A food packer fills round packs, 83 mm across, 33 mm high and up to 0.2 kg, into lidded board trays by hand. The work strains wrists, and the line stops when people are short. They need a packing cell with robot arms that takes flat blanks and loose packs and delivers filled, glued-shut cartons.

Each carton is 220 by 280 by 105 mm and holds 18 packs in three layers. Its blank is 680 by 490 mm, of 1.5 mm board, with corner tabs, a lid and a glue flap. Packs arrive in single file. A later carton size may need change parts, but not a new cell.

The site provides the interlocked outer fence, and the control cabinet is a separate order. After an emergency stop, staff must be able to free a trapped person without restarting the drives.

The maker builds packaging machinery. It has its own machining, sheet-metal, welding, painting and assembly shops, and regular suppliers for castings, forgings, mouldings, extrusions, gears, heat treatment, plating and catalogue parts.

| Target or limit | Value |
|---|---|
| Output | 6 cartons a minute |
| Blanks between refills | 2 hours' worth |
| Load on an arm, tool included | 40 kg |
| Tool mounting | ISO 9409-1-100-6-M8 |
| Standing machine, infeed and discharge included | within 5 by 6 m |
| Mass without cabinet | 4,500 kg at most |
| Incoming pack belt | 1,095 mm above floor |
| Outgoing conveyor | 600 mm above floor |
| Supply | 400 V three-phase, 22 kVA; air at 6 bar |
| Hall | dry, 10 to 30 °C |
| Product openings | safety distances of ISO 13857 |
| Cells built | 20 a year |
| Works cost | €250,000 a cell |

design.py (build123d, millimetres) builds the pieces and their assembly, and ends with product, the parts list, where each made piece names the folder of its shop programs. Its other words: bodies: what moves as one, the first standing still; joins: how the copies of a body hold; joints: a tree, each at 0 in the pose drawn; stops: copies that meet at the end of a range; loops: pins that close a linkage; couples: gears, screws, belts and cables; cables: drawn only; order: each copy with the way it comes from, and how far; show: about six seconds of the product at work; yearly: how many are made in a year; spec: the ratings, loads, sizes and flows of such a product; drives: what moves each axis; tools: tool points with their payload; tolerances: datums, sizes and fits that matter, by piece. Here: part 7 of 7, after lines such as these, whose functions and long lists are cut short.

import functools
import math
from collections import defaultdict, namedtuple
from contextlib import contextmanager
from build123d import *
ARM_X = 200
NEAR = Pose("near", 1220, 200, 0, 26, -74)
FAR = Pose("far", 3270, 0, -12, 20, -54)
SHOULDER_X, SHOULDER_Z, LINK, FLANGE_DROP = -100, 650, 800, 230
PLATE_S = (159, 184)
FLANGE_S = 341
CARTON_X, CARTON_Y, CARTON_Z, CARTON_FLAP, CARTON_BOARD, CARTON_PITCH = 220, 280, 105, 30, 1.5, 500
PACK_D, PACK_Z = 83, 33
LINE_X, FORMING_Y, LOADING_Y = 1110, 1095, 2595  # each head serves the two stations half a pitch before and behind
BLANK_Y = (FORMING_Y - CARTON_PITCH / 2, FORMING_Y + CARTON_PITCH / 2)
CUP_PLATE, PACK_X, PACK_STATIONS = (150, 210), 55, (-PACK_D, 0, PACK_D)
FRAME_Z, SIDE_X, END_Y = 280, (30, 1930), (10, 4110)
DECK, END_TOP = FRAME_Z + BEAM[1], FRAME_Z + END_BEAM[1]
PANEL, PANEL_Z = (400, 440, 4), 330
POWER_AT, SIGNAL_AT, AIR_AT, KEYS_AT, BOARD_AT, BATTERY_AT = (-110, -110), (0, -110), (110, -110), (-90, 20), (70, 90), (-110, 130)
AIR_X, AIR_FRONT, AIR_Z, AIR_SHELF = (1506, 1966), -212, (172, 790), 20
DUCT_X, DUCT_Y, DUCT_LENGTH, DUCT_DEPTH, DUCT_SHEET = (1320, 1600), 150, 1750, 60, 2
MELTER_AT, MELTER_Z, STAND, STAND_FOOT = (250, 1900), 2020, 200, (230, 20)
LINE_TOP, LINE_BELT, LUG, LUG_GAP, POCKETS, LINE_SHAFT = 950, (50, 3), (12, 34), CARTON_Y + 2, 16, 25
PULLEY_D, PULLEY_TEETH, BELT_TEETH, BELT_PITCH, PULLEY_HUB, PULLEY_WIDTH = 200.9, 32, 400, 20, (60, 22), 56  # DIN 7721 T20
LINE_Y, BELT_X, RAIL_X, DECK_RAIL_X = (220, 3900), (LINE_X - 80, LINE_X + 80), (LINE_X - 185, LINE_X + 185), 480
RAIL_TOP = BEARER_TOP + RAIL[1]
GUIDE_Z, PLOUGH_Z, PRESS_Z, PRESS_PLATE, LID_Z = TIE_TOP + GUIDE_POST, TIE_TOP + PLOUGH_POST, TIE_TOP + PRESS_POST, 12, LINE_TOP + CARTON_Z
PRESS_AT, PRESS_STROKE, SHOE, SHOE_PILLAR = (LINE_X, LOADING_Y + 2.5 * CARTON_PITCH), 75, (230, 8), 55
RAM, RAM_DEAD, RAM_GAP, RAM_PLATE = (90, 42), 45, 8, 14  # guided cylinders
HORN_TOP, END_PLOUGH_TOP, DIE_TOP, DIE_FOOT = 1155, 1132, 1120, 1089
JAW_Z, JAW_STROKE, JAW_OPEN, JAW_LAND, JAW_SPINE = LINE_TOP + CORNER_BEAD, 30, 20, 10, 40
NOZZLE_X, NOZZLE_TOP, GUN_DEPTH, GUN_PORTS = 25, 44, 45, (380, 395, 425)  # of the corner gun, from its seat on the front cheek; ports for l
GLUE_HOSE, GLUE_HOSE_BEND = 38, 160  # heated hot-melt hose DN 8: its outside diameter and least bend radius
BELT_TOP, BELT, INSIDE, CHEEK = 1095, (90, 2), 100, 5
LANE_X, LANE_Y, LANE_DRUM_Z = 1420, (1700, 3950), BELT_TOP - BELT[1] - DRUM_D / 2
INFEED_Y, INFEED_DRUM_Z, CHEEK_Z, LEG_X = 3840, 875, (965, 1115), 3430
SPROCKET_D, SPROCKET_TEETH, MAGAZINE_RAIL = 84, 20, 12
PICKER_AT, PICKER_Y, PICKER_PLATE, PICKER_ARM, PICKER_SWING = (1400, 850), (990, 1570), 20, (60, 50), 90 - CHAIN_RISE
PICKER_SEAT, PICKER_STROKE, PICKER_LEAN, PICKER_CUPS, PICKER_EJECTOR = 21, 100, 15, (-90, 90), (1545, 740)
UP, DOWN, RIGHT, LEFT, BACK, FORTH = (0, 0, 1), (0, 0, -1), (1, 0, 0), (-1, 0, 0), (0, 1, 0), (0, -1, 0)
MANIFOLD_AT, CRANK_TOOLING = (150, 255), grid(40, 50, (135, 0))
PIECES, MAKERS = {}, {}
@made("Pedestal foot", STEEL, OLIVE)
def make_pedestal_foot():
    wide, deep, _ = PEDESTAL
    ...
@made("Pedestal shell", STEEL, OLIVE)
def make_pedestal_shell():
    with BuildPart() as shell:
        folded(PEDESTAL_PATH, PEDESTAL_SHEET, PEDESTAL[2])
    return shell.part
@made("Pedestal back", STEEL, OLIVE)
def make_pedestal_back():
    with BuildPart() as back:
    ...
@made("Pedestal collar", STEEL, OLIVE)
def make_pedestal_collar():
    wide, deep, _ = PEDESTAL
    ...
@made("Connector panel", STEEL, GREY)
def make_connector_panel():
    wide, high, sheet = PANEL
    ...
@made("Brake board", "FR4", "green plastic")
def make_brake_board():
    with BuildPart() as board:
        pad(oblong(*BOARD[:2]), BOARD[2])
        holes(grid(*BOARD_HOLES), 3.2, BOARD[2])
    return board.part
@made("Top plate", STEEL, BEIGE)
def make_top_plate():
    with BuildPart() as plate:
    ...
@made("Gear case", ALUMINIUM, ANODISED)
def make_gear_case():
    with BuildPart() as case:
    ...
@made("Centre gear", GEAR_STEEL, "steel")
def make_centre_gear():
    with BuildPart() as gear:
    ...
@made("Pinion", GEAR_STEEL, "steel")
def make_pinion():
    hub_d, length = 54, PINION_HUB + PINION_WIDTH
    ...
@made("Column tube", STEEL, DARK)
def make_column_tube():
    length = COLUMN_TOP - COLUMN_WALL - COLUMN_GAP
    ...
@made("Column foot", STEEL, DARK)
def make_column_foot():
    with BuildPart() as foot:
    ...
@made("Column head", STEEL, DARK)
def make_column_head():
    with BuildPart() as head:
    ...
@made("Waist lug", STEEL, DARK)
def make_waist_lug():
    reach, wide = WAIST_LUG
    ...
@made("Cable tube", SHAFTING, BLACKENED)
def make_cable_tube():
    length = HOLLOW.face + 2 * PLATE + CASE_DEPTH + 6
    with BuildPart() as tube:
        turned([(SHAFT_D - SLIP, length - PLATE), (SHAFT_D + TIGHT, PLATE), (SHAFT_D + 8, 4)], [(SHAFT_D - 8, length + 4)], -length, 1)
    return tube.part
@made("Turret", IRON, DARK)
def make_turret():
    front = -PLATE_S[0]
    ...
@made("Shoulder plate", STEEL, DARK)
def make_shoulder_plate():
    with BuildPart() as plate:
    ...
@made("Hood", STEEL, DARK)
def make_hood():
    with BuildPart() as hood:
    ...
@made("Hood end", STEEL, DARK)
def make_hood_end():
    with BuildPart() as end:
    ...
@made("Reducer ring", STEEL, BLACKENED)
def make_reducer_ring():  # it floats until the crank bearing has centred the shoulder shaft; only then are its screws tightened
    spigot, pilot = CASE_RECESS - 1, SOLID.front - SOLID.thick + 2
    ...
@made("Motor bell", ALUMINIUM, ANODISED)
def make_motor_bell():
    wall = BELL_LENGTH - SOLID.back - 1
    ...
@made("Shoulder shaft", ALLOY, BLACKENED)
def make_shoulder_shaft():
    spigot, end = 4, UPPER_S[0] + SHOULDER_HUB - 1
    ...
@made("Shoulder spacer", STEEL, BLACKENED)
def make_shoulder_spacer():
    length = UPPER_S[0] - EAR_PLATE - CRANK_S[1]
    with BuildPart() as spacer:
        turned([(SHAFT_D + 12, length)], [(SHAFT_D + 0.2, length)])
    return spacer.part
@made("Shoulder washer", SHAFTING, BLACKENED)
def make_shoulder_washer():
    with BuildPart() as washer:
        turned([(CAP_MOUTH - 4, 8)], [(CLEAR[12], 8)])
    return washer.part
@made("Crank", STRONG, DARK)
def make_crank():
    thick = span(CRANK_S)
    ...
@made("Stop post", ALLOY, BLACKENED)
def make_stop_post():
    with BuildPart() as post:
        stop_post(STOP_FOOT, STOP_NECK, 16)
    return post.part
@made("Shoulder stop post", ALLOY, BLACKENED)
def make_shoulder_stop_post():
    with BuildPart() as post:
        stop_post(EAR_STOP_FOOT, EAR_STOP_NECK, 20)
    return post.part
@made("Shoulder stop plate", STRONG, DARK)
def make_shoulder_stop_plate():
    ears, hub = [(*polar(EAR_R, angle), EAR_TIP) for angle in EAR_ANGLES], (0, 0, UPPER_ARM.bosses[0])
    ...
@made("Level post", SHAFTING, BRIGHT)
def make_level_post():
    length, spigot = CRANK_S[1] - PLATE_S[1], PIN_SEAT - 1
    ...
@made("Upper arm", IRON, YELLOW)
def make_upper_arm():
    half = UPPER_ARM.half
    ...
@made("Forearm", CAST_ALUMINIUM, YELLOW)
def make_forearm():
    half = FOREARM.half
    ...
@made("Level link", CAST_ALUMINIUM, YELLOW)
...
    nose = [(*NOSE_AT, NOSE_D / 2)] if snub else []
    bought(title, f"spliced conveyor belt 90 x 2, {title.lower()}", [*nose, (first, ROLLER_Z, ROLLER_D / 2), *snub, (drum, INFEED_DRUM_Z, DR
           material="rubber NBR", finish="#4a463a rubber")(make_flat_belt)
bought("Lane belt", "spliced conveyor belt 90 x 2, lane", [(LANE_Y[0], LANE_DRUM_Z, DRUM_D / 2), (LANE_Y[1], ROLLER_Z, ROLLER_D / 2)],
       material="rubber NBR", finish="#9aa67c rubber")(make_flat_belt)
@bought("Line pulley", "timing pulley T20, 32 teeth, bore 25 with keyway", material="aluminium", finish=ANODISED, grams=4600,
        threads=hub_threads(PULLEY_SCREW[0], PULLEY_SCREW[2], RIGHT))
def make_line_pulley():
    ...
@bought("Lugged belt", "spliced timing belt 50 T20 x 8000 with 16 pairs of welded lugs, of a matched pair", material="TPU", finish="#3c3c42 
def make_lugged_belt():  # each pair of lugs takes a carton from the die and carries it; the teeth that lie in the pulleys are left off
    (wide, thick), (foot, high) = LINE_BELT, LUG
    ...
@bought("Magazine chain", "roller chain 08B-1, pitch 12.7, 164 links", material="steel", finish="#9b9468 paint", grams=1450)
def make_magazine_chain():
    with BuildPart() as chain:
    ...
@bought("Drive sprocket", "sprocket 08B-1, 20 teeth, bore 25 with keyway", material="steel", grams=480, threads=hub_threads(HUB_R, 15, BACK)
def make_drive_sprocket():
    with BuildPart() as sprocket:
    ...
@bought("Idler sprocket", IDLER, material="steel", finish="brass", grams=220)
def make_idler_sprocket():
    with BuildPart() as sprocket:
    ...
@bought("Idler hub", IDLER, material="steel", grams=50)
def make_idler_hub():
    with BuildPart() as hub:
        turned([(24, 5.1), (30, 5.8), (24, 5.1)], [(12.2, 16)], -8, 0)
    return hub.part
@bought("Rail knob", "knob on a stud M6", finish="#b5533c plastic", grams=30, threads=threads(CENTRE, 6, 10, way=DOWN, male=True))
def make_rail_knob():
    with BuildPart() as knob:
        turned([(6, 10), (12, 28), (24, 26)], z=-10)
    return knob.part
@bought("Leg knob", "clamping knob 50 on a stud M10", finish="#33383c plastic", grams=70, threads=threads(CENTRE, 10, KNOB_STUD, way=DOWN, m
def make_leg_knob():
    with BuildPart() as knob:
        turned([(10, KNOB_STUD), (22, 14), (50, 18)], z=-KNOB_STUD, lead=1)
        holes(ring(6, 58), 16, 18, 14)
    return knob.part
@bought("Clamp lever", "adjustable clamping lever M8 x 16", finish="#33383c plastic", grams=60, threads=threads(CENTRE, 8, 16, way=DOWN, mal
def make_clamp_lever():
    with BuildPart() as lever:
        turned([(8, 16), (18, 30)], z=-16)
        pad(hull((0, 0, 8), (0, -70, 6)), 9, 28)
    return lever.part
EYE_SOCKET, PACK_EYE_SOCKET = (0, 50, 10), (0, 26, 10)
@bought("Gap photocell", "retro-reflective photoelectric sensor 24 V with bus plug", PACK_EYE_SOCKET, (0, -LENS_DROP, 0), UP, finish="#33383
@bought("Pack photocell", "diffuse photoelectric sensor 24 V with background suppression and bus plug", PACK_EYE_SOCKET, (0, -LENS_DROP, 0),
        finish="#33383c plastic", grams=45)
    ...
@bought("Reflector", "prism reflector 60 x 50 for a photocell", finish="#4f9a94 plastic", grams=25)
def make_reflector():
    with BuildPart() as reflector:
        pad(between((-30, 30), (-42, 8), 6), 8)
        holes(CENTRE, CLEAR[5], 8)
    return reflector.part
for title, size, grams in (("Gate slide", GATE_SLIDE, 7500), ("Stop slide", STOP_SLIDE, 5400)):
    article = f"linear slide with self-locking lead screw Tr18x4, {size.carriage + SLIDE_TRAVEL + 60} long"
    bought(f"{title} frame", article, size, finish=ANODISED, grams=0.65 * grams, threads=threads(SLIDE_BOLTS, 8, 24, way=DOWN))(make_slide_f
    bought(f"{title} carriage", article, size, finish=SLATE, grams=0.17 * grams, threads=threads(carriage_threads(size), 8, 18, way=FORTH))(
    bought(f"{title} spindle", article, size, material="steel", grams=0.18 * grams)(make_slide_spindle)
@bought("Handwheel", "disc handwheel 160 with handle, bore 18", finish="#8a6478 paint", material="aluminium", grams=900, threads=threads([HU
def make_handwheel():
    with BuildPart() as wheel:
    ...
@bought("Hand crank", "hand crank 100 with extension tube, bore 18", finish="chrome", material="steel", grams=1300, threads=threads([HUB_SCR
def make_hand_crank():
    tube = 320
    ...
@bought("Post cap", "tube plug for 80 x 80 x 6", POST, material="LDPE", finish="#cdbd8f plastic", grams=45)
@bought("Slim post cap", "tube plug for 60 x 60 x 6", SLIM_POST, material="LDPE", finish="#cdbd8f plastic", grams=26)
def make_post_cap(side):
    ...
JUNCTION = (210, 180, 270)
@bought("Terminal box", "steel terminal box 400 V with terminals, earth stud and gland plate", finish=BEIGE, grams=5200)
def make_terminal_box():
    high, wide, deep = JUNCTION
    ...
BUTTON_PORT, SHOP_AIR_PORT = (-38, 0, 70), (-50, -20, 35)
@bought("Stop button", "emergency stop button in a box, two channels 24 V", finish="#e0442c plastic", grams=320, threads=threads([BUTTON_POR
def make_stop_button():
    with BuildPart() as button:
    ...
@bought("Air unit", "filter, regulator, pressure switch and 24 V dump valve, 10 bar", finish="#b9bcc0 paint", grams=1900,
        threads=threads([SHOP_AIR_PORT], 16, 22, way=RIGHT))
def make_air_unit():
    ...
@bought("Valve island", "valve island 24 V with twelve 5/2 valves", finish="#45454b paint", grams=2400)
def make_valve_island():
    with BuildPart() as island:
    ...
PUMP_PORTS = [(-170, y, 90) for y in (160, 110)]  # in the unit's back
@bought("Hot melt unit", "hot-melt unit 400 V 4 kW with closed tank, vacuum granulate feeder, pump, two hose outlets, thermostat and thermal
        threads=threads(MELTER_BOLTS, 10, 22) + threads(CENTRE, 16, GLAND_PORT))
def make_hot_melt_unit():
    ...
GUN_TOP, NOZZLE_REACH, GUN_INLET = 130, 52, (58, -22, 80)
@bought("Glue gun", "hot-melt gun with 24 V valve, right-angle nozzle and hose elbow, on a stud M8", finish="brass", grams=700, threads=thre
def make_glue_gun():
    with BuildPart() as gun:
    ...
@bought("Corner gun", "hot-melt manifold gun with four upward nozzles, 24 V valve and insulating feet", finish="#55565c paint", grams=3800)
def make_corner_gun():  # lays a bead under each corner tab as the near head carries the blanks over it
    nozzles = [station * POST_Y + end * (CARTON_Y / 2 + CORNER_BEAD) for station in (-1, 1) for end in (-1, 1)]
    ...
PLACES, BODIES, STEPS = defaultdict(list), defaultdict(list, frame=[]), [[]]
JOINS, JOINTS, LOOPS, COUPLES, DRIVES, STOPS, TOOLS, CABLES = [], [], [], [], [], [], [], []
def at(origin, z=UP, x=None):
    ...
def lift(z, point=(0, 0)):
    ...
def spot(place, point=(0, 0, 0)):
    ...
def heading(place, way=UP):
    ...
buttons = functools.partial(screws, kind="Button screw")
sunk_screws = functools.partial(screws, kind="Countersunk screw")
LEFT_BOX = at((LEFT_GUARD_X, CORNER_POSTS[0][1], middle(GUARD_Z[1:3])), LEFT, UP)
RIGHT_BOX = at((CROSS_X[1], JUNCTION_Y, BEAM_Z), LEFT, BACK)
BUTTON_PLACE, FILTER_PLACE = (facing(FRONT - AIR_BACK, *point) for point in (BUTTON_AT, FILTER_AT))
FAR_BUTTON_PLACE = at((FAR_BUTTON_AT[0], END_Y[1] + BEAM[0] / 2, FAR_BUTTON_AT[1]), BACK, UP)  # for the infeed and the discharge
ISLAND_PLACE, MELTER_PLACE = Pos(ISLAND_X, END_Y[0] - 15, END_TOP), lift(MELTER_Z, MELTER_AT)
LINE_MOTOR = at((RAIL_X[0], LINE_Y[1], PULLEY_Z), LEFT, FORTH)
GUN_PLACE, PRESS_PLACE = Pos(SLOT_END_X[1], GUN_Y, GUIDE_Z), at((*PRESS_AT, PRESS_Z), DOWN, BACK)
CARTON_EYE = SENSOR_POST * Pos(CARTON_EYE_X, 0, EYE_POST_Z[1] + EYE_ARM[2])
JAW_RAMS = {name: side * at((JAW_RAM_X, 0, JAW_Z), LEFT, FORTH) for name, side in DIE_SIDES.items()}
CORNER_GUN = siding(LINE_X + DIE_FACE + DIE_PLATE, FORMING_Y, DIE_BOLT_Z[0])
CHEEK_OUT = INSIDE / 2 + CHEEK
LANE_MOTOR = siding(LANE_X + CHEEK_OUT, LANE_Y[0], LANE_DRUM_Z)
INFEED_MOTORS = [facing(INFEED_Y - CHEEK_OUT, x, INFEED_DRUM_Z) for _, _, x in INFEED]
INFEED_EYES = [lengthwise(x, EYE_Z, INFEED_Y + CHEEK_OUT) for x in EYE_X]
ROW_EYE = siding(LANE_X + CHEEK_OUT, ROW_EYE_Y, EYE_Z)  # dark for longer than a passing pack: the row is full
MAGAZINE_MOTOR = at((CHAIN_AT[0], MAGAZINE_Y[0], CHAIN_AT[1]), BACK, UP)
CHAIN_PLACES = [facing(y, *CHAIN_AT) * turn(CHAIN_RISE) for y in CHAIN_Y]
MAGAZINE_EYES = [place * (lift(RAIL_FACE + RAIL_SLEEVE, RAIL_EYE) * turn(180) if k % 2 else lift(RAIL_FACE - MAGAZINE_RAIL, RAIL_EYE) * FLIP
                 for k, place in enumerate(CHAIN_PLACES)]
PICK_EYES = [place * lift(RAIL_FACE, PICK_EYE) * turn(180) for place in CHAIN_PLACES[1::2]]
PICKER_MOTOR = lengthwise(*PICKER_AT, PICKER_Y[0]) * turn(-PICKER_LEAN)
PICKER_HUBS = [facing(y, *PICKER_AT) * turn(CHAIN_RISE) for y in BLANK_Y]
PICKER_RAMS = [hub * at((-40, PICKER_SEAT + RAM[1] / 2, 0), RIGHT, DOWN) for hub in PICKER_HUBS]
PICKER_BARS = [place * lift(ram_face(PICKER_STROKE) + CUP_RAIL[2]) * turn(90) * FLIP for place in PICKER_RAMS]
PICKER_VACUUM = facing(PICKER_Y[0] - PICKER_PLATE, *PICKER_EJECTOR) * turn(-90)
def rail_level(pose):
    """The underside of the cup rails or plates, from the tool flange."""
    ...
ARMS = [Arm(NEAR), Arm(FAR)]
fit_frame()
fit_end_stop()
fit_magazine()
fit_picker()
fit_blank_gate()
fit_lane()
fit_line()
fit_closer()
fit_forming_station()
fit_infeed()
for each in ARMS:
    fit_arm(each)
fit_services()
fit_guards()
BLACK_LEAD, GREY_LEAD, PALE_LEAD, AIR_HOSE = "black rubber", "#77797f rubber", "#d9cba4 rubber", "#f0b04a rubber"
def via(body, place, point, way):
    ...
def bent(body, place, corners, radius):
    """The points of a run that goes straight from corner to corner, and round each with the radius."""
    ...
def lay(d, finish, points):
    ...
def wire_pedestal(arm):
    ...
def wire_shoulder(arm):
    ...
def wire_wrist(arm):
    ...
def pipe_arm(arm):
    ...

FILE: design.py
def wire_cell():
    """The cell's leads run in the duct under the frame to the terminal boxes; its air comes from the air unit."""
    world, under, below_duct = Location(), FRAME_Z - 25, DUCT_FLOOR - 10

    def leaving(place, point, way, reach=50):
        start = Vector(spot(place, point))
        return [start, start + Vector(heading(place, way)) * reach]

    def then(corners, *moves):
        """Adds corners, each of which differs from the last in the coordinates that are given."""
        for move in moves:
            corners = corners + [Vector([old if new is None else new for old, new in zip(corners[-1], move)])]
        return corners

    def motor(place):
        return leaving(place, GEARMOTOR_GLAND, FORTH)

    same, behind = None, INFEED_Y + CHEEK_OUT + 12
    leads = [(9, then(motor(place), (same, behind, same), (same, same, 980 + 10 * k), (2010 + 10 * k, same, same))) for k, place in enumerate(INFEED_MOTORS)]
    leads += [(5, then(leaving(place, PACK_EYE_SOCKET, BACK, 25), (same, behind + 45, same), (same, same, 1060 - 6 * k), (2060 + 6 * k, same, same)))
              for k, place in enumerate(INFEED_EYES)]
    leads += [(11, motor(LINE_MOTOR)[:1]), (7, motor(LINE_MOTOR * lift(20))[:1])]
    leads += [(6, leaving(FAR_BUTTON_PLACE * at(BUTTON_PORT, LEFT), (0, 0, -GLAND_PORT), UP)[:1])]
    direct, over = len(leads), FRAME_Z + 60
    leads += [(9, motor(LANE_MOTOR)[:1]), (9, then(motor(MAGAZINE_MOTOR)[:1], (1510, same, same), (same, 560, same)))]
    leads += [(11, motor(PICKER_MOTOR)[:1]), (7, motor(PICKER_MOTOR * lift(20))[:1])]
    leads += [(5, then(leaving(PICKER_VACUUM, (80, 0, EJECTOR[2]), UP, 60), (1510, same, DECK + 60)))]
    leads += [(10, then(leaving(MELTER_PLACE, (0, 0, GLAND_PORT), DOWN, 200), (same, MELTER_AT[1] + MELTER_LEAD, DECK + 200), (same, same, over), (DUCT_X[0] + 50, same, same)))]
    leads += [(5, leaving(GUN_PLACE, (22, 12, GUN_TOP - 15), RIGHT, 62)), (5, then(leaving(ROW_EYE, PACK_EYE_SOCKET, BACK, 25), (LANE_X + 105, same, same)))]
    leads += [(5, then(leaving(CARTON_EYE, PACK_EYE_SOCKET, BACK, 18), (RAIL_X[1] + 40, same, same)))]
    leads += [(5, leaving(CORNER_GUN, (GUN_PORTS[0], 0, GUN_DEPTH), UP, 38))]
    leads += [(5, then(leaving(eye, EYE_SOCKET, BACK, 76 + 8 * k), (same, 1740, same), (1545 + 6 * k, same, same), (same, 1790, DECK))) for k, eye in enumerate(PICK_EYES)]
    for k, (eye, rail) in enumerate(zip(MAGAZINE_EYES, CHAIN_PLACES)):
        side = RAIL_FACE - MAGAZINE_RAIL - 4
        along = [Vector(spot(rail, point)) for point in ((RAIL_EYE[0] - 60, -150, side), (RAIL_EYE[0] - 60, -26, side), (-170 - 8 * k, -26, side))]
        leads.append((5, then(leaving(eye, EYE_SOCKET, BACK, 25) + along, (same, 1760, same), (1560 + 6 * k, same, same), (same, 1790, DECK))))
    feed = then(leaving(LEFT_BOX, (-JUNCTION[0] / 2 - 14, 24, JUNCTION[2] - 70), LEFT, 50), (END_X[0] - 25, same, same), (same, same, DUCT_FLOOR + 6))
    leads.append((8, then(feed, (same, 115, same), (DUCT_X[0] + 90, same, same))))
    for k, (d, corners) in enumerate(leads):
        gland, before = leaving(RIGHT_BOX, (-JUNCTION[0] / 2 - 14, 12 * (k // 6) - 24, JUNCTION[2] - 100 + 12 * (k % 6)), LEFT, 70)
        if k < direct:
            corners = then(corners, (same, same, under - 12 * (k // 6)), *([(same, 3720, same), (before.X, same, same)] if corners[-1].X < before.X else []), (before.X, before.Y, same))
        else:
            into = (same, DUCT_Y if corners[-1].Y < DUCT_Y else same, DUCT_FLOOR + d / 2 + 1)
            corners = then(corners, into, (same, before.Y, same), (same, same, before.Z))
        lay(d, GREY_LEAD, bent("frame", world, corners + [before, gland], 3.2 * d))
    for k, corners in enumerate((then(leaving(BUTTON_PLACE * at(BUTTON_PORT, LEFT), (0, 0, -GLAND_PORT), UP)[:1], (AIR_PORT[0] + 60, same, same), (same, same, AIR_Z[0] - 50)),
                                 then(leaving(FILTER_PLACE, (-50, 30, 70), LEFT)[:1], (AIR_PORT[0] + 75, same, same), (same, same, AIR_Z[0] - 50)),
                                 then(leaving(ISLAND_PLACE, (12, 26, 40), BACK, 80), (same, same, below_duct)))):
        gland, before = leaving(LEFT_BOX, (-JUNCTION[0] / 2 - 14, 12 * k - 12, JUNCTION[2] - 70), LEFT, 40)
        corners = then(corners, (same, 180 + 10 * k, below_duct), (END_X[0] - 10, same, same), (same, same, before.Z))
        lay(6, GREY_LEAD, bent("frame", world, corners + [before, gland], 24))
    inlets = [leaving(arm.panel, (*AIR_AT, PANEL[2] + 16), UP, 45) for arm in ARMS] + [leaving(ISLAND_PLACE, (150, 28, 7), BACK, 80)]
    for k, (inlet, before) in enumerate(inlets):
        corners = then(leaving(FILTER_PLACE, (-50, 10 - 15 * k, 90), LEFT)[:1], (AIR_PORT[0] + 15 * k + 15, same, same), (same, same, AIR_Z[0] - 50),
                       (same, 215 + 12 * k, below_duct))
        lay(10, GREY_LEAD, bent("frame", world, then(corners, (before.X, same, same), (same, before.Y, same)) + [before, inlet], 40))
    users = [(leaving(GUN_PLACE, (22, -12, GUN_TOP - 15), RIGHT, 62), []), (then(leaving(PICKER_VACUUM, (65, 15, EJECTOR[2]), UP, 80), (1505, same, DECK + 60)), []),
             (then(leaving(PRESS_PLACE, (0, RAM[1] / 2, 40), BACK, 217), (same, 3740, PRESS_Z - 140)), []),
             (leaving(CORNER_GUN, (GUN_PORTS[1], 0, GUN_DEPTH), UP, 38), []), (leaving(JAW_RAMS["front"], (-RAM[0] / 2, 0, 50), LEFT, 30), [])]
    front, rear = (leaving(JAW_RAMS[name], (side * RAM[0] / 2, 0, 65), (side, 0, 0), 30) for name, side in (("front", -1), ("rear", 1)))
    lay(8, GREY_LEAD, bent("frame", world, then(front, (same, same, RAIL_TOP + 10), (rear[1].X, same, same)) + rear[::-1], 26))  # one valve closes both jaws
    for place, y in zip(PICKER_RAMS, BLANK_Y):  # a loop round the shaft gives the swing
        loop = via("picker", place, (-RAM[0] / 2 - 45, 0, 40), RIGHT) + via("picker", place, (-RAM[0] / 2, 0, 40), RIGHT)
        users.append(([Vector(PICKER_AT[0] - 45, y - 130, PICKER_AT[1] - 70)], loop))
    for k, (corners, loop) in enumerate(users):
        drop, lane = corners[-1], DUCT_X[0] + 100 + 9 * k
        feed = then(leaving(ISLAND_PLACE, (30 + 16 * k, 26, 40), BACK, 80), (same, same, DUCT_FLOOR + 5), (lane, same, same), (same, drop.Y - 120, same), (drop.X, drop.Y, same))
        lay(8, GREY_LEAD, bent("frame", world, feed + corners[::-1], 26) + loop)
    level, (x, z) = HOLDER_TOP + TEE_Z, PICKER_EJECTOR
    starts = [via("frame", PICKER_VACUUM, (-60, 0, EJECTOR[2]), UP) + via("frame", world, (x - 50, BLANK_Y[0], z), (-1, 0, -1)),
              bent("frame", world, then(leaving(PICKER_VACUUM, (EJECTOR[0] / 2, 0, 30), RIGHT, 40), (x + 55, same, same), (same, BLANK_Y[1] - 170, same)), 26)]
    for k, (start, bar, fed) in enumerate(zip(starts, PICKER_BARS, PICKER_CUPS[::-1]), 1):
        draw, (near, far) = f"picker draw {k}", PICKER_CUPS
        slack = via("picker", PICKER_HUBS[k - 1], (170, -90, -fed - 110 * (-1) ** k), (0.3, 1, 0))
        lay(8, BLACK_LEAD, start + slack + bent(draw, bar, [(-TEE_HALF - 5, fed, level), (0, fed, level)], 0))
        lay(8, BLACK_LEAD, bent(draw, bar, [(0, near, level), (56, near, level), (56, far, level), (0, far, level)], 26))
    # The heated hoses hang behind the melter's stand and pass under the line, clear of the heads
    lead_out, on_deck = GLUE_HOSE_BEND + 15, (same, same, DECK + GLUE_HOSE / 2 + 1)
    to_lid, to_corner = (leaving(MELTER_PLACE, port, LEFT, lead_out) for port in PUMP_PORTS)
    lid_gun, corner_gun = leaving(GUN_PLACE, GUN_INLET, FORTH, lead_out), leaving(CORNER_GUN, (GUN_PORTS[2], 0, GUN_DEPTH), UP, lead_out)
    for corners in (then(to_lid, (same, same, below_duct)) + then(lid_gun, (same, same, DECK), (LINE_X, same, below_duct))[::-1],
                    then(to_corner, on_deck, (same, corner_gun[0].Y, same)) + then(corner_gun, on_deck)[::-1]):
        lay(GLUE_HOSE, BLACK_LEAD, bent("frame", world, corners, GLUE_HOSE_BEND))


for each in ARMS:
    wire_pedestal(each)
    wire_shoulder(each)
    wire_wrist(each)
    pipe_arm(each)
wire_cell()

NEAR_MANIFOLD = ARMS[0].shoulder * lift(PLATE_S[1], MANIFOLD_AT)
FLOWS = [{"of": "air", "bar": 6, "in": spot(NEAR_MANIFOLD, (0, 0, 3)), "out": spot(NEAR_MANIFOLD * Pos(0, -3), MANIFOLD_PORTS[0]), "bore": 7}]


def reaching(arm, x, y, z, spin=0):
    """The axes' values that put the middle of the cups' lips at (x, y, z), with the head along the line."""
    away = Vector(x - ARM_X, y - arm.pose.y)
    waist = math.degrees(math.atan2(away.Y, away.X) + math.asin(FLANGE_S / away.length))
    out = math.sqrt(away.length ** 2 - FLANGE_S ** 2) - SHOULDER_X
    up = z + LIPS[arm.pose] - rail_level(arm.pose) + FLANGE_DROP - arm.shoulder.position.Z
    mean, half = math.degrees(math.atan2(up, out)), math.degrees(math.acos(math.hypot(out, up) / (2 * LINK)))
    angles = {"waist": waist - arm.pose.waist, "shoulder": mean + half - arm.pose.upper, "elbow crank": mean - half - arm.pose.fore, "flange": arm.pose.waist - waist + spin}
    return {arm(axis): round(angle, 2) for axis, angle in angles.items()}


def beat(k, seconds, near=None, far=None, draw=None, swing=None, jaws=None, pitches=None, press=None):
    """Step k of the cycle; what it doesn't name stands still, but the belts run on."""
    move = {name.lower(): 120 * k for name in INFEED_BELTS} | {"product lane": 120 * k, "magazine": -0.1 * k}
    for arm, y, target in zip(ARMS, (FORMING_Y, LOADING_Y), (near, far)):
        move |= reaching(arm, target[0], y, *target[1:]) if target else {}
    for joints, value, scale in ((("picker draw 1", "picker draw 2"), draw, 1), (("picker",), swing, -1), (("rear jaw", "front jaw"), jaws, 1),
                                 (("carton line",), pitches, POCKET_TURN), (("lid press",), press, 1)):
        move |= {} if value is None else dict.fromkeys(joints, value * scale)
    return {"move": move, "seconds": seconds}


LIPS = {NEAR: HOLDER_DROP["Long cup holder"] + 24, FAR: HOLDER_DROP["Cup holder"] + 24}
POCKET_TURN = 360 * BELT_TEETH / POCKETS / PULLEY_TEETH  # of the line's pulleys, from one carton to the next
BLANK_X, BLANK_Z, GLUE_Z, ROW_X, ROW_Z = 1372, 1204.5, HORN_TOP + 17, LANE_X - PACK_X, BELT_TOP + PACK_Z
FLOOR_Z, SHUT = LINE_TOP + CARTON_BOARD, SHOE_Z - SHOE[1] - LID_Z
CYCLE = [dict(seconds=0.6, near=(BLANK_X, 1450), far=(ROW_X, 1250), draw=PICKER_STROKE),  # the picker takes the front blanks
         dict(seconds=0.4, far=(ROW_X, ROW_Z), draw=0),  # it draws them clear, and the far head takes a row
         dict(seconds=0.3, far=(ROW_X, 1250), swing=50),
         dict(seconds=0.8, far=(ROW_X, 1250, 180), swing=PICKER_SWING, draw=PICKER_STROKE),  # the blanks are laid flat over the empty die
         dict(seconds=0.4, near=(BLANK_X, BLANK_Z), far=(ROW_X, ROW_Z, 180)),  # both heads take
         dict(seconds=0.3, near=(BLANK_X + 40, GLUE_Z), far=(ROW_X, 1200, 180), draw=0),
         dict(seconds=0.3, near=(LINE_X + 150, GLUE_Z), far=(LINE_X + 130, 1200, 180)),  # the corner tabs cross the nozzles
         dict(seconds=0.3, near=(LINE_X, GLUE_Z), far=(LINE_X, 1200, 180)),
         dict(seconds=0.2, near=(LINE_X, 1100), far=(LINE_X, 1100 + PACK_Z, 180)),  # the mandrels plunge the blanks through the die
         dict(seconds=0.2, near=(LINE_X, 1025), far=(LINE_X, 1025 + PACK_Z, 180)),
         dict(seconds=0.2, near=(LINE_X, FLOOR_Z), far=(LINE_X, FLOOR_Z + PACK_Z, 180)),  # and the packs are set in their cartons
         dict(seconds=0.1, jaws=JAW_OPEN),  # 1.3 s after the first bead, the jaws press the corners
         dict(seconds=0.6, swing=0),
         dict(seconds=0.1, jaws=0),
         dict(seconds=0.2, near=(LINE_X, 1060), far=(LINE_X, 1060 + PACK_Z, 180)),
         dict(seconds=0.2, near=(LINE_X, GLUE_Z), far=(LINE_X, 1200, 180)),
         dict(seconds=0.3, near=(LINE_X, LID_ARCH), far=(LINE_X + 130, 1330, 180)),  # out, above the upright lids
         dict(seconds=0.7, far=(ROW_X, 1420, 90), pitches=1),  # each index draws one flap past the gun, straight into the press
         dict(seconds=0.2, press=SHUT),
         dict(seconds=0.5, far=(ROW_X, 1420)),
         dict(seconds=0.2, press=0),
         dict(seconds=0.7, pitches=2),
         dict(seconds=0.2, press=SHUT),
         dict(seconds=0.5)]
SHOW = [beat(k, **stage) for k, stage in enumerate(CYCLE, 1)]
SHOW.append({"move": {"lid press": 0, **{name: 0 for arm in ARMS for name in reaching(arm, LINE_X, arm.pose.y, LID_Z)}}, "seconds": 0.5})

def copies_of(piece):
    shape = MAKERS[piece]()
    return [place * shape for place in PLACES[piece]]


if __name__ == "__main__":
    assembly = Compound(children=[
        *copies_of("Pedestal foot"),  # Pedestal foot
        *copies_of("Pedestal shell"),  # Pedestal shell
        *copies_of("Pedestal back"),  # Pedestal back
        *copies_of("Pedestal collar"),  # Pedestal collar
        *copies_of("Connector panel"),  # Connector panel
        *copies_of("Brake board"),  # Brake board
        *copies_of("Top plate"),  # Top plate
        *copies_of("Gear case"),  # Gear case
        *copies_of("Centre gear"),  # Centre gear
        *copies_of("Pinion"),  # Pinion
        *copies_of("Column tube"),  # Column tube
        *copies_of("Column foot"),  # Column foot
        *copies_of("Column head"),  # Column head
        *copies_of("Waist lug"),  # Waist lug
        *copies_of("Cable tube"),  # Cable tube
        *copies_of("Turret"),  # Turret
        *copies_of("Shoulder plate"),  # Shoulder plate
        *copies_of("Hood"),  # Hood
        *copies_of("Hood end"),  # Hood end
        *copies_of("Reducer ring"),  # Reducer ring
        *copies_of("Motor bell"),  # Motor bell
        *copies_of("Shoulder shaft"),  # Shoulder shaft
        *copies_of("Shoulder spacer"),  # Shoulder spacer
        *copies_of("Shoulder washer"),  # Shoulder washer
        *copies_of("Crank"),  # Crank
        *copies_of("Stop post"),  # Stop post
        *copies_of("Shoulder stop post"),  # Shoulder stop post
        *copies_of("Shoulder stop plate"),  # Shoulder stop plate
        *copies_of("Level post"),  # Level post
        *copies_of("Upper arm"),  # Upper arm
        *copies_of("Forearm"),  # Forearm
        *copies_of("Level link"),  # Level link
        *copies_of("Coupling rod"),  # Coupling rod
        *copies_of("Eye cover"),  # Eye cover
        *copies_of("Drive cover"),  # Drive cover
        *copies_of("Pivot pin"),  # Pivot pin
        *copies_of("Drive pin"),  # Drive pin
        *copies_of("Pivot spacer"),  # Pivot spacer
        *copies_of("Elbow cap"),  # Elbow cap
        *copies_of("Hub cap"),  # Hub cap
        *copies_of("Elbow sleeve"),  # Elbow sleeve
        *copies_of("Elbow plate"),  # Elbow plate
        *copies_of("Level lever"),  # Level lever
        *copies_of("Elbow shaft"),  # Elbow shaft
        *copies_of("Elbow clamp ring"),  # Elbow clamp ring
        *copies_of("Elbow spacer"),  # Elbow spacer
        *copies_of("Sleeve spacer"),  # Sleeve spacer
        *copies_of("Drive lever"),  # Drive lever
        *copies_of("Shaft washer"),  # Shaft washer
        *copies_of("Wrist shaft"),  # Wrist shaft
        *copies_of("Wrist plate"),  # Wrist plate
        *copies_of("Wrist housing"),  # Wrist housing
        *copies_of("Tool flange"),  # Tool flange
        *copies_of("Head adapter"),  # Head adapter
        *copies_of("Head beam"),  # Head beam
        *copies_of("Dark head beam"),  # Dark head beam
        *copies_of("Long head post"),  # Long head post
        *copies_of("Short head post"),  # Short head post
        *copies_of("Cross arm"),  # Cross arm
        *copies_of("Cup rail"),  # Cup rail
        *copies_of("Mandrel plate"),  # Mandrel plate
        *copies_of("Anvil plate"),  # Anvil plate
        *copies_of("Cup plate"),  # Cup plate
        *copies_of("Valve mast"),  # Valve mast
        *copies_of("Beam bumper"),  # Beam bumper
        *copies_of("End beam"),  # End beam
        *copies_of("End beam cap"),  # End beam cap
        *copies_of("Rear side beam"),  # Rear side beam
        *copies_of("Front side beam"),  # Front side beam
        *copies_of("Cross beam"),  # Cross beam
        *copies_of("Magazine beam"),  # Magazine beam
        *copies_of("Bearer"),  # Bearer
        *copies_of("Riser"),  # Riser
        *copies_of("Pedestal pad"),  # Pedestal pad
        *copies_of("Cable duct"),  # Cable duct
        *copies_of("Foot plate"),  # Foot plate
        *copies_of("Corner post"),  # Corner post
        *copies_of("Front post"),  # Front post
        *copies_of("Guard post"),  # Guard post
        *copies_of("Guard rest"),  # Guard rest
        *copies_of("Corner box"),  # Corner box
        *copies_of("Corner sill"),  # Corner sill
        *copies_of("Corner lid"),  # Corner lid
        *copies_of("Upright"),  # Upright
        *copies_of("Guard carrier"),  # Guard carrier
        *copies_of("Air box back"),  # Air box back
        *copies_of("Air box top"),  # Air box top
        *copies_of("Air box floor"),  # Air box floor
        *copies_of("Air box stay"),  # Air box stay
        *copies_of("Air box cover"),  # Air box cover
        *copies_of("Melter foot"),  # Melter foot
        *copies_of("Melter stand"),  # Melter stand
        *copies_of("Melter shelf"),  # Melter shelf
        *copies_of("Rear guard"),  # Rear guard
        *copies_of("Corner guard"),  # Corner guard
        *copies_of("Front guard"),  # Front guard
        *copies_of("Magazine guard"),  # Magazine guard
        *copies_of("Side guard"),  # Side guard
        *copies_of("Infeed guard"),  # Infeed guard
        *copies_of("Narrow end guard"),  # Narrow end guard
        *copies_of("Wide end guard"),  # Wide end guard
        *copies_of("Tunnel flange"),  # Tunnel flange
        *copies_of("Tunnel"),  # Tunnel
        *copies_of("Chute"),  # Chute
        *copies_of("Chute pad"),  # Chute pad
        *copies_of("Chute leg"),  # Chute leg
        *copies_of("Chute leg end"),  # Chute leg end
        *copies_of("Drive rail"),  # Drive rail
        *copies_of("Line rail"),  # Line rail
        *copies_of("Take-up plate"),  # Take-up plate
        *copies_of("Jack block"),  # Jack block
        *copies_of("Deck rail"),  # Deck rail
        *copies_of("Line tie"),  # Line tie
        *copies_of("Wear strip"),  # Wear strip
        *copies_of("Deck plate"),  # Deck plate
        *copies_of("Flap plough"),  # Flap plough
        *copies_of("Press guide"),  # Press guide
        *copies_of("Carton guide"),  # Carton guide
        *copies_of("Lid guide"),  # Lid guide
        *copies_of("Lid rod"),  # Lid rod
        *copies_of("Flap rod"),  # Flap rod
        *copies_of("Folding rod"),  # Folding rod
        *copies_of("Lid press plate"),  # Lid press plate
        *copies_of("Press shoe"),  # Press shoe
        *copies_of("Sensor post"),  # Sensor post
        *copies_of("Sensor arm"),  # Sensor arm
        *copies_of("Tail shaft"),  # Tail shaft
        *copies_of("Head shaft"),  # Head shaft
        *copies_of("Pulley guard"),  # Pulley guard
        *copies_of("Rear die cheek"),  # Rear die cheek
        *copies_of("Front die cheek"),  # Front die cheek
        *copies_of("End plough"),  # End plough
        *copies_of("Die upright"),  # Die upright
        *copies_of("Corner jaw"),  # Corner jaw
        *copies_of("Jaw stand"),  # Jaw stand
        *copies_of("Conveyor spacer"),  # Conveyor spacer
        *copies_of("Lane bed"),  # Lane bed
        *copies_of("Long infeed bed"),  # Long infeed bed
        *copies_of("Short infeed bed"),  # Short infeed bed
        *copies_of("Drive drum"),  # Drive drum
        *copies_of("Lane fence"),  # Lane fence
        *copies_of("Lane cheek"),  # Lane cheek
        *copies_of("Corner guide"),  # Corner guide
        *copies_of("Nip guard"),  # Nip guard
        *copies_of("Infeed cheek"),  # Infeed cheek
        *copies_of("Infeed cover"),  # Infeed cover
        *copies_of("Infeed post"),  # Infeed post
        *copies_of("Infeed saddle"),  # Infeed saddle
        *copies_of("Infeed leg"),  # Infeed leg
        *copies_of("Leg base"),  # Leg base
        *copies_of("Leg stem"),  # Leg stem
        *copies_of("Magazine plate"),  # Magazine plate
        *copies_of("Magazine packer"),  # Magazine packer
        *copies_of("Magazine edge"),  # Magazine edge
        *copies_of("Magazine top beam"),  # Magazine top beam
        *copies_of("Blank retainer"),  # Blank retainer
        *copies_of("Side guide bar"),  # Side guide bar
        *copies_of("Side guide"),  # Side guide
        *copies_of("Far side guide"),  # Far side guide
        *copies_of("Foot guide"),  # Foot guide
        *copies_of("Rail bracket"),  # Rail bracket
        *copies_of("Blank finger"),  # Blank finger
        *copies_of("Cross shaft"),  # Cross shaft
        *copies_of("Magazine shaft"),  # Magazine shaft
        *copies_of("Magazine rail"),  # Magazine rail
        *copies_of("Chain guide"),  # Chain guide
        *copies_of("Drip tray"),  # Drip tray
        *copies_of("Far drip tray"),  # Far drip tray
        *copies_of("Picker stand"),  # Picker stand
        *copies_of("Picker shaft"),  # Picker shaft
        *copies_of("Picker arm"),  # Picker arm
        *copies_of("Picker bar"),  # Picker bar
        *copies_of("Blank gate"),  # Blank gate
        *copies_of("Gate arm"),  # Gate arm
        *copies_of("Gate bar"),  # Gate bar
        *copies_of("Stop finger"),  # Stop finger
        *copies_of("Stop yoke"),  # Stop yoke
        *copies_of("Stop bar"),  # Stop bar
        *copies_of("Dowel"),  # Dowel
        *copies_of("Tool dowel"),  # Tool dowel
        *copies_of("Elbow dowel"),  # Elbow dowel
        *copies_of("Base dowel"),  # Base dowel
        *copies_of("Wide washer M6"),  # Wide washer M6
        *copies_of("Wide washer M8"),  # Wide washer M8
        *copies_of("Wide washer M14"),  # Wide washer M14
        *copies_of("Guide shim"),  # Guide shim
        *copies_of("Rail sleeve"),  # Rail sleeve
        *copies_of("Anvil sleeve"),  # Anvil sleeve
        *copies_of("Shim pack"),  # Shim pack
        *copies_of("Lock nut"),  # Lock nut
        *copies_of("Lock nut M6"),  # Lock nut M6
        *copies_of("Foot nut"),  # Foot nut
        *copies_of("Holder nut"),  # Holder nut
        *copies_of("Nut M12"),  # Nut M12
        *copies_of("Nut M14"),  # Nut M14
        *copies_of("Earth nut"),  # Earth nut
        *copies_of("Short key"),  # Short key
        *copies_of("Long key"),  # Long key
        *copies_of("Elbow key"),  # Elbow key
        *copies_of("Shoulder key"),  # Shoulder key
        *copies_of("Board pillar"),  # Board pillar
        *copies_of("Guide pillar"),  # Guide pillar
        *copies_of("Plough pillar"),  # Plough pillar
        *copies_of("Press pillar"),  # Press pillar
        *copies_of("Mandrel pillar"),  # Mandrel pillar
        *copies_of("Shoe pillar"),  # Shoe pillar
        *copies_of("Leg foot"),  # Leg foot
        *copies_of("Levelling foot"),  # Levelling foot
        *copies_of("Crank bearing inner"),  # Crank bearing inner
        *copies_of("Crank bearing outer"),  # Crank bearing outer
        *copies_of("Sleeve bearing inner"),  # Sleeve bearing inner
        *copies_of("Sleeve bearing outer"),  # Sleeve bearing outer
        *copies_of("Taper bearing inner"),  # Taper bearing inner
        *copies_of("Taper bearing outer"),  # Taper bearing outer
        *copies_of("Eye bearing inner"),  # Eye bearing inner
        *copies_of("Eye bearing outer"),  # Eye bearing outer
        *copies_of("Drive bearing inner"),  # Drive bearing inner
        *copies_of("Drive bearing outer"),  # Drive bearing outer
        *copies_of("Shaft seal"),  # Shaft seal
        *copies_of("Motor O ring"),  # Motor O ring
        *copies_of("Oil plug"),  # Oil plug
        *copies_of("Breather plug"),  # Breather plug
        *copies_of("Flange bearing housing"),  # Flange bearing housing
        *copies_of("Flange bearing insert"),  # Flange bearing insert
        *copies_of("Rail bush"),  # Rail bush
        *copies_of("Servo stator"),  # Servo stator
        *copies_of("Servo rotor"),  # Servo rotor
        *copies_of("Servo brake"),  # Servo brake
        *copies_of("Servo encoder"),  # Servo encoder
        *copies_of("Shoulder servo stator"),  # Shoulder servo stator
        *copies_of("Shoulder servo rotor"),  # Shoulder servo rotor
        *copies_of("Shoulder servo brake"),  # Shoulder servo brake
        *copies_of("Shoulder servo encoder"),  # Shoulder servo encoder
        *copies_of("Wrist servo stator"),  # Wrist servo stator
        *copies_of("Wrist servo rotor"),  # Wrist servo rotor
        *copies_of("Wrist servo brake"),  # Wrist servo brake
        *copies_of("Wrist servo encoder"),  # Wrist servo encoder
        *copies_of("Hollow reducer case"),  # Hollow reducer case
        *copies_of("Hollow reducer output"),  # Hollow reducer output
        *copies_of("Hollow reducer input"),  # Hollow reducer input
        *copies_of("Shoulder reducer case"),  # Shoulder reducer case
        *copies_of("Shoulder reducer output"),  # Shoulder reducer output
        *copies_of("Shoulder reducer input"),  # Shoulder reducer input
        *copies_of("Wrist reducer case"),  # Wrist reducer case
        *copies_of("Wrist reducer output"),  # Wrist reducer output
        *copies_of("Wrist reducer input"),  # Wrist reducer input
        *copies_of("Crank buffer"),  # Crank buffer
        *copies_of("Shoulder buffer"),  # Shoulder buffer
        *copies_of("Port grommet"),  # Port grommet
        *copies_of("Cable tie"),  # Cable tie
        *copies_of("Port plug"),  # Port plug
        *copies_of("Tee plug"),  # Tee plug
        *copies_of("Cable gland"),  # Cable gland
        *copies_of("Core plug"),  # Core plug
        *copies_of("Hose clip"),  # Hose clip
        *copies_of("Air manifold"),  # Air manifold
        *copies_of("Signal socket"),  # Signal socket
        *copies_of("Power socket"),  # Power socket
        *copies_of("Air inlet"),  # Air inlet
        *copies_of("Release keypad"),  # Release keypad
        *copies_of("Encoder battery"),  # Encoder battery
        *copies_of("Cup holder"),  # Cup holder
        *copies_of("Long cup holder"),  # Long cup holder
        *copies_of("Suction cup"),  # Suction cup
        *copies_of("Hose tee"),  # Hose tee
        *copies_of("Hose branch"),  # Hose branch
        *copies_of("Hose union"),  # Hose union
        *copies_of("Vacuum ejector"),  # Vacuum ejector
        *copies_of("Vacuum gauge"),  # Vacuum gauge
        *copies_of("Jaw cylinder body"),  # Jaw cylinder body
        *copies_of("Jaw cylinder rod"),  # Jaw cylinder rod
        *copies_of("Press cylinder body"),  # Press cylinder body
        *copies_of("Press cylinder rod"),  # Press cylinder rod
        *copies_of("Picker cylinder body"),  # Picker cylinder body
        *copies_of("Picker cylinder rod"),  # Picker cylinder rod
        *copies_of("Infeed gearmotor case"),  # Infeed gearmotor case
        *copies_of("Infeed gearmotor output"),  # Infeed gearmotor output
        *copies_of("Lane gearmotor case"),  # Lane gearmotor case
        *copies_of("Lane gearmotor output"),  # Lane gearmotor output
        *copies_of("Magazine gearmotor case"),  # Magazine gearmotor case
        *copies_of("Magazine gearmotor output"),  # Magazine gearmotor output
        *copies_of("Servo gearmotor case"),  # Servo gearmotor case
        *copies_of("Servo gearmotor output"),  # Servo gearmotor output
        *copies_of("Roller axle"),  # Roller axle
        *copies_of("Roller shell"),  # Roller shell
        *copies_of("Nose roller axle"),  # Nose roller axle
        *copies_of("Nose roller shell"),  # Nose roller shell
        *copies_of("Transfer belt"),  # Transfer belt
        *copies_of("Spacing belt"),  # Spacing belt
        *copies_of("Metering belt"),  # Metering belt
        *copies_of("Lane belt"),  # Lane belt
        *copies_of("Line pulley"),  # Line pulley
        *copies_of("Lugged belt"),  # Lugged belt
        *copies_of("Magazine chain"),  # Magazine chain
        *copies_of("Drive sprocket"),  # Drive sprocket
        *copies_of("Idler sprocket"),  # Idler sprocket
        *copies_of("Idler hub"),  # Idler hub
        *copies_of("Rail knob"),  # Rail knob
        *copies_of("Leg knob"),  # Leg knob
        *copies_of("Clamp lever"),  # Clamp lever
        *copies_of("Photocell"),  # Photocell
        *copies_of("Pack photocell"),  # Pack photocell
        *copies_of("Gap photocell"),  # Gap photocell
        *copies_of("Reflector"),  # Reflector
        *copies_of("Gate slide frame"),  # Gate slide frame
        *copies_of("Gate slide carriage"),  # Gate slide carriage
        *copies_of("Gate slide spindle"),  # Gate slide spindle
        *copies_of("Stop slide frame"),  # Stop slide frame
        *copies_of("Stop slide carriage"),  # Stop slide carriage
        *copies_of("Stop slide spindle"),  # Stop slide spindle
        *copies_of("Handwheel"),  # Handwheel
        *copies_of("Hand crank"),  # Hand crank
        *copies_of("Slim post cap"),  # Slim post cap
        *copies_of("Post cap"),  # Post cap
        *copies_of("Terminal box"),  # Terminal box
        *copies_of("Stop button"),  # Stop button
        *copies_of("Air unit"),  # Air unit
        *copies_of("Valve island"),  # Valve island
        *copies_of("Hot melt unit"),  # Hot melt unit
        *copies_of("Glue gun"),  # Glue gun
        *copies_of("Corner gun"),  # Corner gun
        *copies_of("Screw M8x25"),  # Screw M8x25
        *copies_of("Screw M6x50"),  # Screw M6x50
        *copies_of("Button screw M8x25"),  # Button screw M8x25
        *copies_of("Set screw M8x12"),  # Set screw M8x12
        *copies_of("Button screw M6x12"),  # Button screw M6x12
        *copies_of("Button screw M8x35"),  # Button screw M8x35
        *copies_of("Screw M14x30"),  # Screw M14x30
        *copies_of("Screw M10x40"),  # Screw M10x40
        *copies_of("Screw M8x35"),  # Screw M8x35
        *copies_of("Button screw M6x25"),  # Button screw M6x25
        *copies_of("Screw M12x40"),  # Screw M12x40
        *copies_of("Screw M5x50"),  # Screw M5x50
        *copies_of("Screw M5x30"),  # Screw M5x30
        *copies_of("Screw M12x30"),  # Screw M12x30
        *copies_of("Set screw M8x10"),  # Set screw M8x10
        *copies_of("Set screw M6x8"),  # Set screw M6x8
        *copies_of("Screw M5x35"),  # Screw M5x35
        *copies_of("Screw M5x16"),  # Screw M5x16
        *copies_of("Screw M6x70"),  # Screw M6x70
        *copies_of("Screw M8x120"),  # Screw M8x120
        *copies_of("Screw M8x50"),  # Screw M8x50
        *copies_of("Button screw M8x20"),  # Button screw M8x20
        *copies_of("Countersunk screw M5x16"),  # Countersunk screw M5x16
        *copies_of("Button screw M8x16"),  # Button screw M8x16
        *copies_of("Button screw M5x16"),  # Button screw M5x16
        *copies_of("Screw M5x25"),  # Screw M5x25
        *copies_of("Screw M6x35"),  # Screw M6x35
        *copies_of("Screw M6x60"),  # Screw M6x60
        *copies_of("Screw M14x45"),  # Screw M14x45
        *copies_of("Screw M8x20"),  # Screw M8x20
        *copies_of("Countersunk screw M6x40"),  # Countersunk screw M6x40
        *copies_of("Countersunk screw M6x55"),  # Countersunk screw M6x55
        *copies_of("Button screw M6x16"),  # Button screw M6x16
        *copies_of("Screw M8x55"),  # Screw M8x55
        *copies_of("Screw M6x55"),  # Screw M6x55
        *copies_of("Countersunk screw M8x25"),  # Countersunk screw M8x25
        *copies_of("Countersunk screw M8x55"),  # Countersunk screw M8x55
        *copies_of("Screw M6x20"),  # Screw M6x20
        *copies_of("Screw M6x25"),  # Screw M6x25
        *copies_of("Screw M12x45"),  # Screw M12x45
        *copies_of("Countersunk screw M8x40"),  # Countersunk screw M8x40
        *copies_of("Set screw M10x20"),  # Set screw M10x20
        *copies_of("Button screw M5x12"),  # Button screw M5x12
        *copies_of("Screw M20x40"),  # Screw M20x40
        *copies_of("Screw M10x45"),  # Screw M10x45
        *copies_of("Screw M8x80"),  # Screw M8x80
        *copies_of("Set screw M6x12"),  # Set screw M6x12
        *copies_of("Screw M8x30"),  # Screw M8x30
        *copies_of("Screw M16x90"),  # Screw M16x90
        *copies_of("Screw M4x10"),  # Screw M4x10
        *copies_of("Screw M3x8"),  # Screw M3x8
        *copies_of("Screw M20x160"),  # Screw M20x160
        *copies_of("Screw M12x35"),  # Screw M12x35
        *copies_of("Screw M10x150"),  # Screw M10x150
        *copies_of("Screw M10x25"),  # Screw M10x25
        *copies_of("Countersunk screw M4x12"),  # Countersunk screw M4x12
        *copies_of("Screw M6x30"),  # Screw M6x30
        *copies_of("Screw M5x20"),  # Screw M5x20
        *copies_of("Screw M5x45"),  # Screw M5x45
        *copies_of("Screw M12x70"),  # Screw M12x70
        *copies_of("Screw M12x50"),  # Screw M12x50
        *copies_of("Screw M10x90"),  # Screw M10x90
        *copies_of("Screw M10x35"),  # Screw M10x35
        *copies_of("Countersunk screw M8x90"),  # Countersunk screw M8x90
        *copies_of("Button screw M5x10"),  # Button screw M5x10
        *copies_of("Screw M10x30"),  # Screw M10x30
        *copies_of("Screw M6x12"),  # Screw M6x12
        *copies_of("Screw M6x16"),  # Screw M6x16
        *copies_of("Button screw M6x20"),  # Button screw M6x20
    ])

product = {
    "name": "Two-arm top-load packing cell",
    "yearly": 20,
    "pieces": PIECES,
    "bodies": BODIES,
    "joins": JOINS,
    "joints": JOINTS,
    "stops": STOPS,
    "loops": LOOPS,
    "couples": COUPLES,
    "drives": DRIVES,
    "tools": TOOLS,
    # Where several dowels share a load, the two pieces are bolted up, finish-reamed through the first into the second, and kept as a marked pair
    "tolerances": {"together": [["Forearm", "Elbow shaft"], ["Elbow plate", "Elbow sleeve"], ["Level lever", "Elbow sleeve"],
                                ["Shoulder stop plate", "Upper arm"], ["Shoulder plate", "Turret"], ["Wrist plate", "Wrist housing"]]},
    # Rails, all from the control cabinet, where each has its breaker or fuse: 400 V three-phase, 32 A; 24 V for brakes, 4 A an arm;
    # 24 V for brake release, 4 A an arm and 2 A for line and picker, battery-backed and not cut by the stop buttons; 24 V for sensors and valves, 5 A; air, 6 bar.
    # Every 400 V lead has an earth core; each pedestal has an earth stud on its panel, and the frame one in its terminal box.
    # Each arm's own rail: 6 V, 1 mA from its battery, which keeps the encoders' counts.
    # J1, J2, J3 motors: 30 A servo amplifiers, power socket (35 A), 12 mm leads 4G2.5. J4 motor: 8 A amplifier, 9 mm lead 4G1.
    # Brakes (0.8 A, J4 0.4 A): outputs J2 to J5 of the brake board, by the 8 mm leads, which also take the encoders to the signal socket.
    # Release keys: J6 of the brake board. The release rail (J8) reaches a coil only through the key switch and that axis's held key.
    # J7 takes the controller's brake outputs, and gives back each switch's state, which is tested at every start. Ejector valves and vacuum switch: 7 mm lead, signal socket.
    # Belt and magazine motors (1.2 A): inverters; line and picker servos (12 A), their brakes and encoders: amplifiers; their keyed brake-release buttons: on the cabinet; hot-melt unit (6 A): contactor;
    # Near stop button, valve island, pressure switch and dump valve: 6 mm leads to the terminal box on the corner post, which an 8 mm lead feeds.
    # The guns' heaters are fed through their hoses.
    # The valve island feeds both glue guns, the corner jaws, the picker's ejector and cylinders, and the press, through a regulator set for 100 N; its other valves are spares for change parts.
    # Either button's two channels open both drive contactors, cut the brake rail and the controller's brake outputs, and dump the air. There is no fan but the motors' own.
    "cables": CABLES,
    "order": STEPS[0],
    "show": SHOW,
    "spec": {"grams": 3600000, "volts": 400, "watts": 22000, "flows": FLOWS},
}
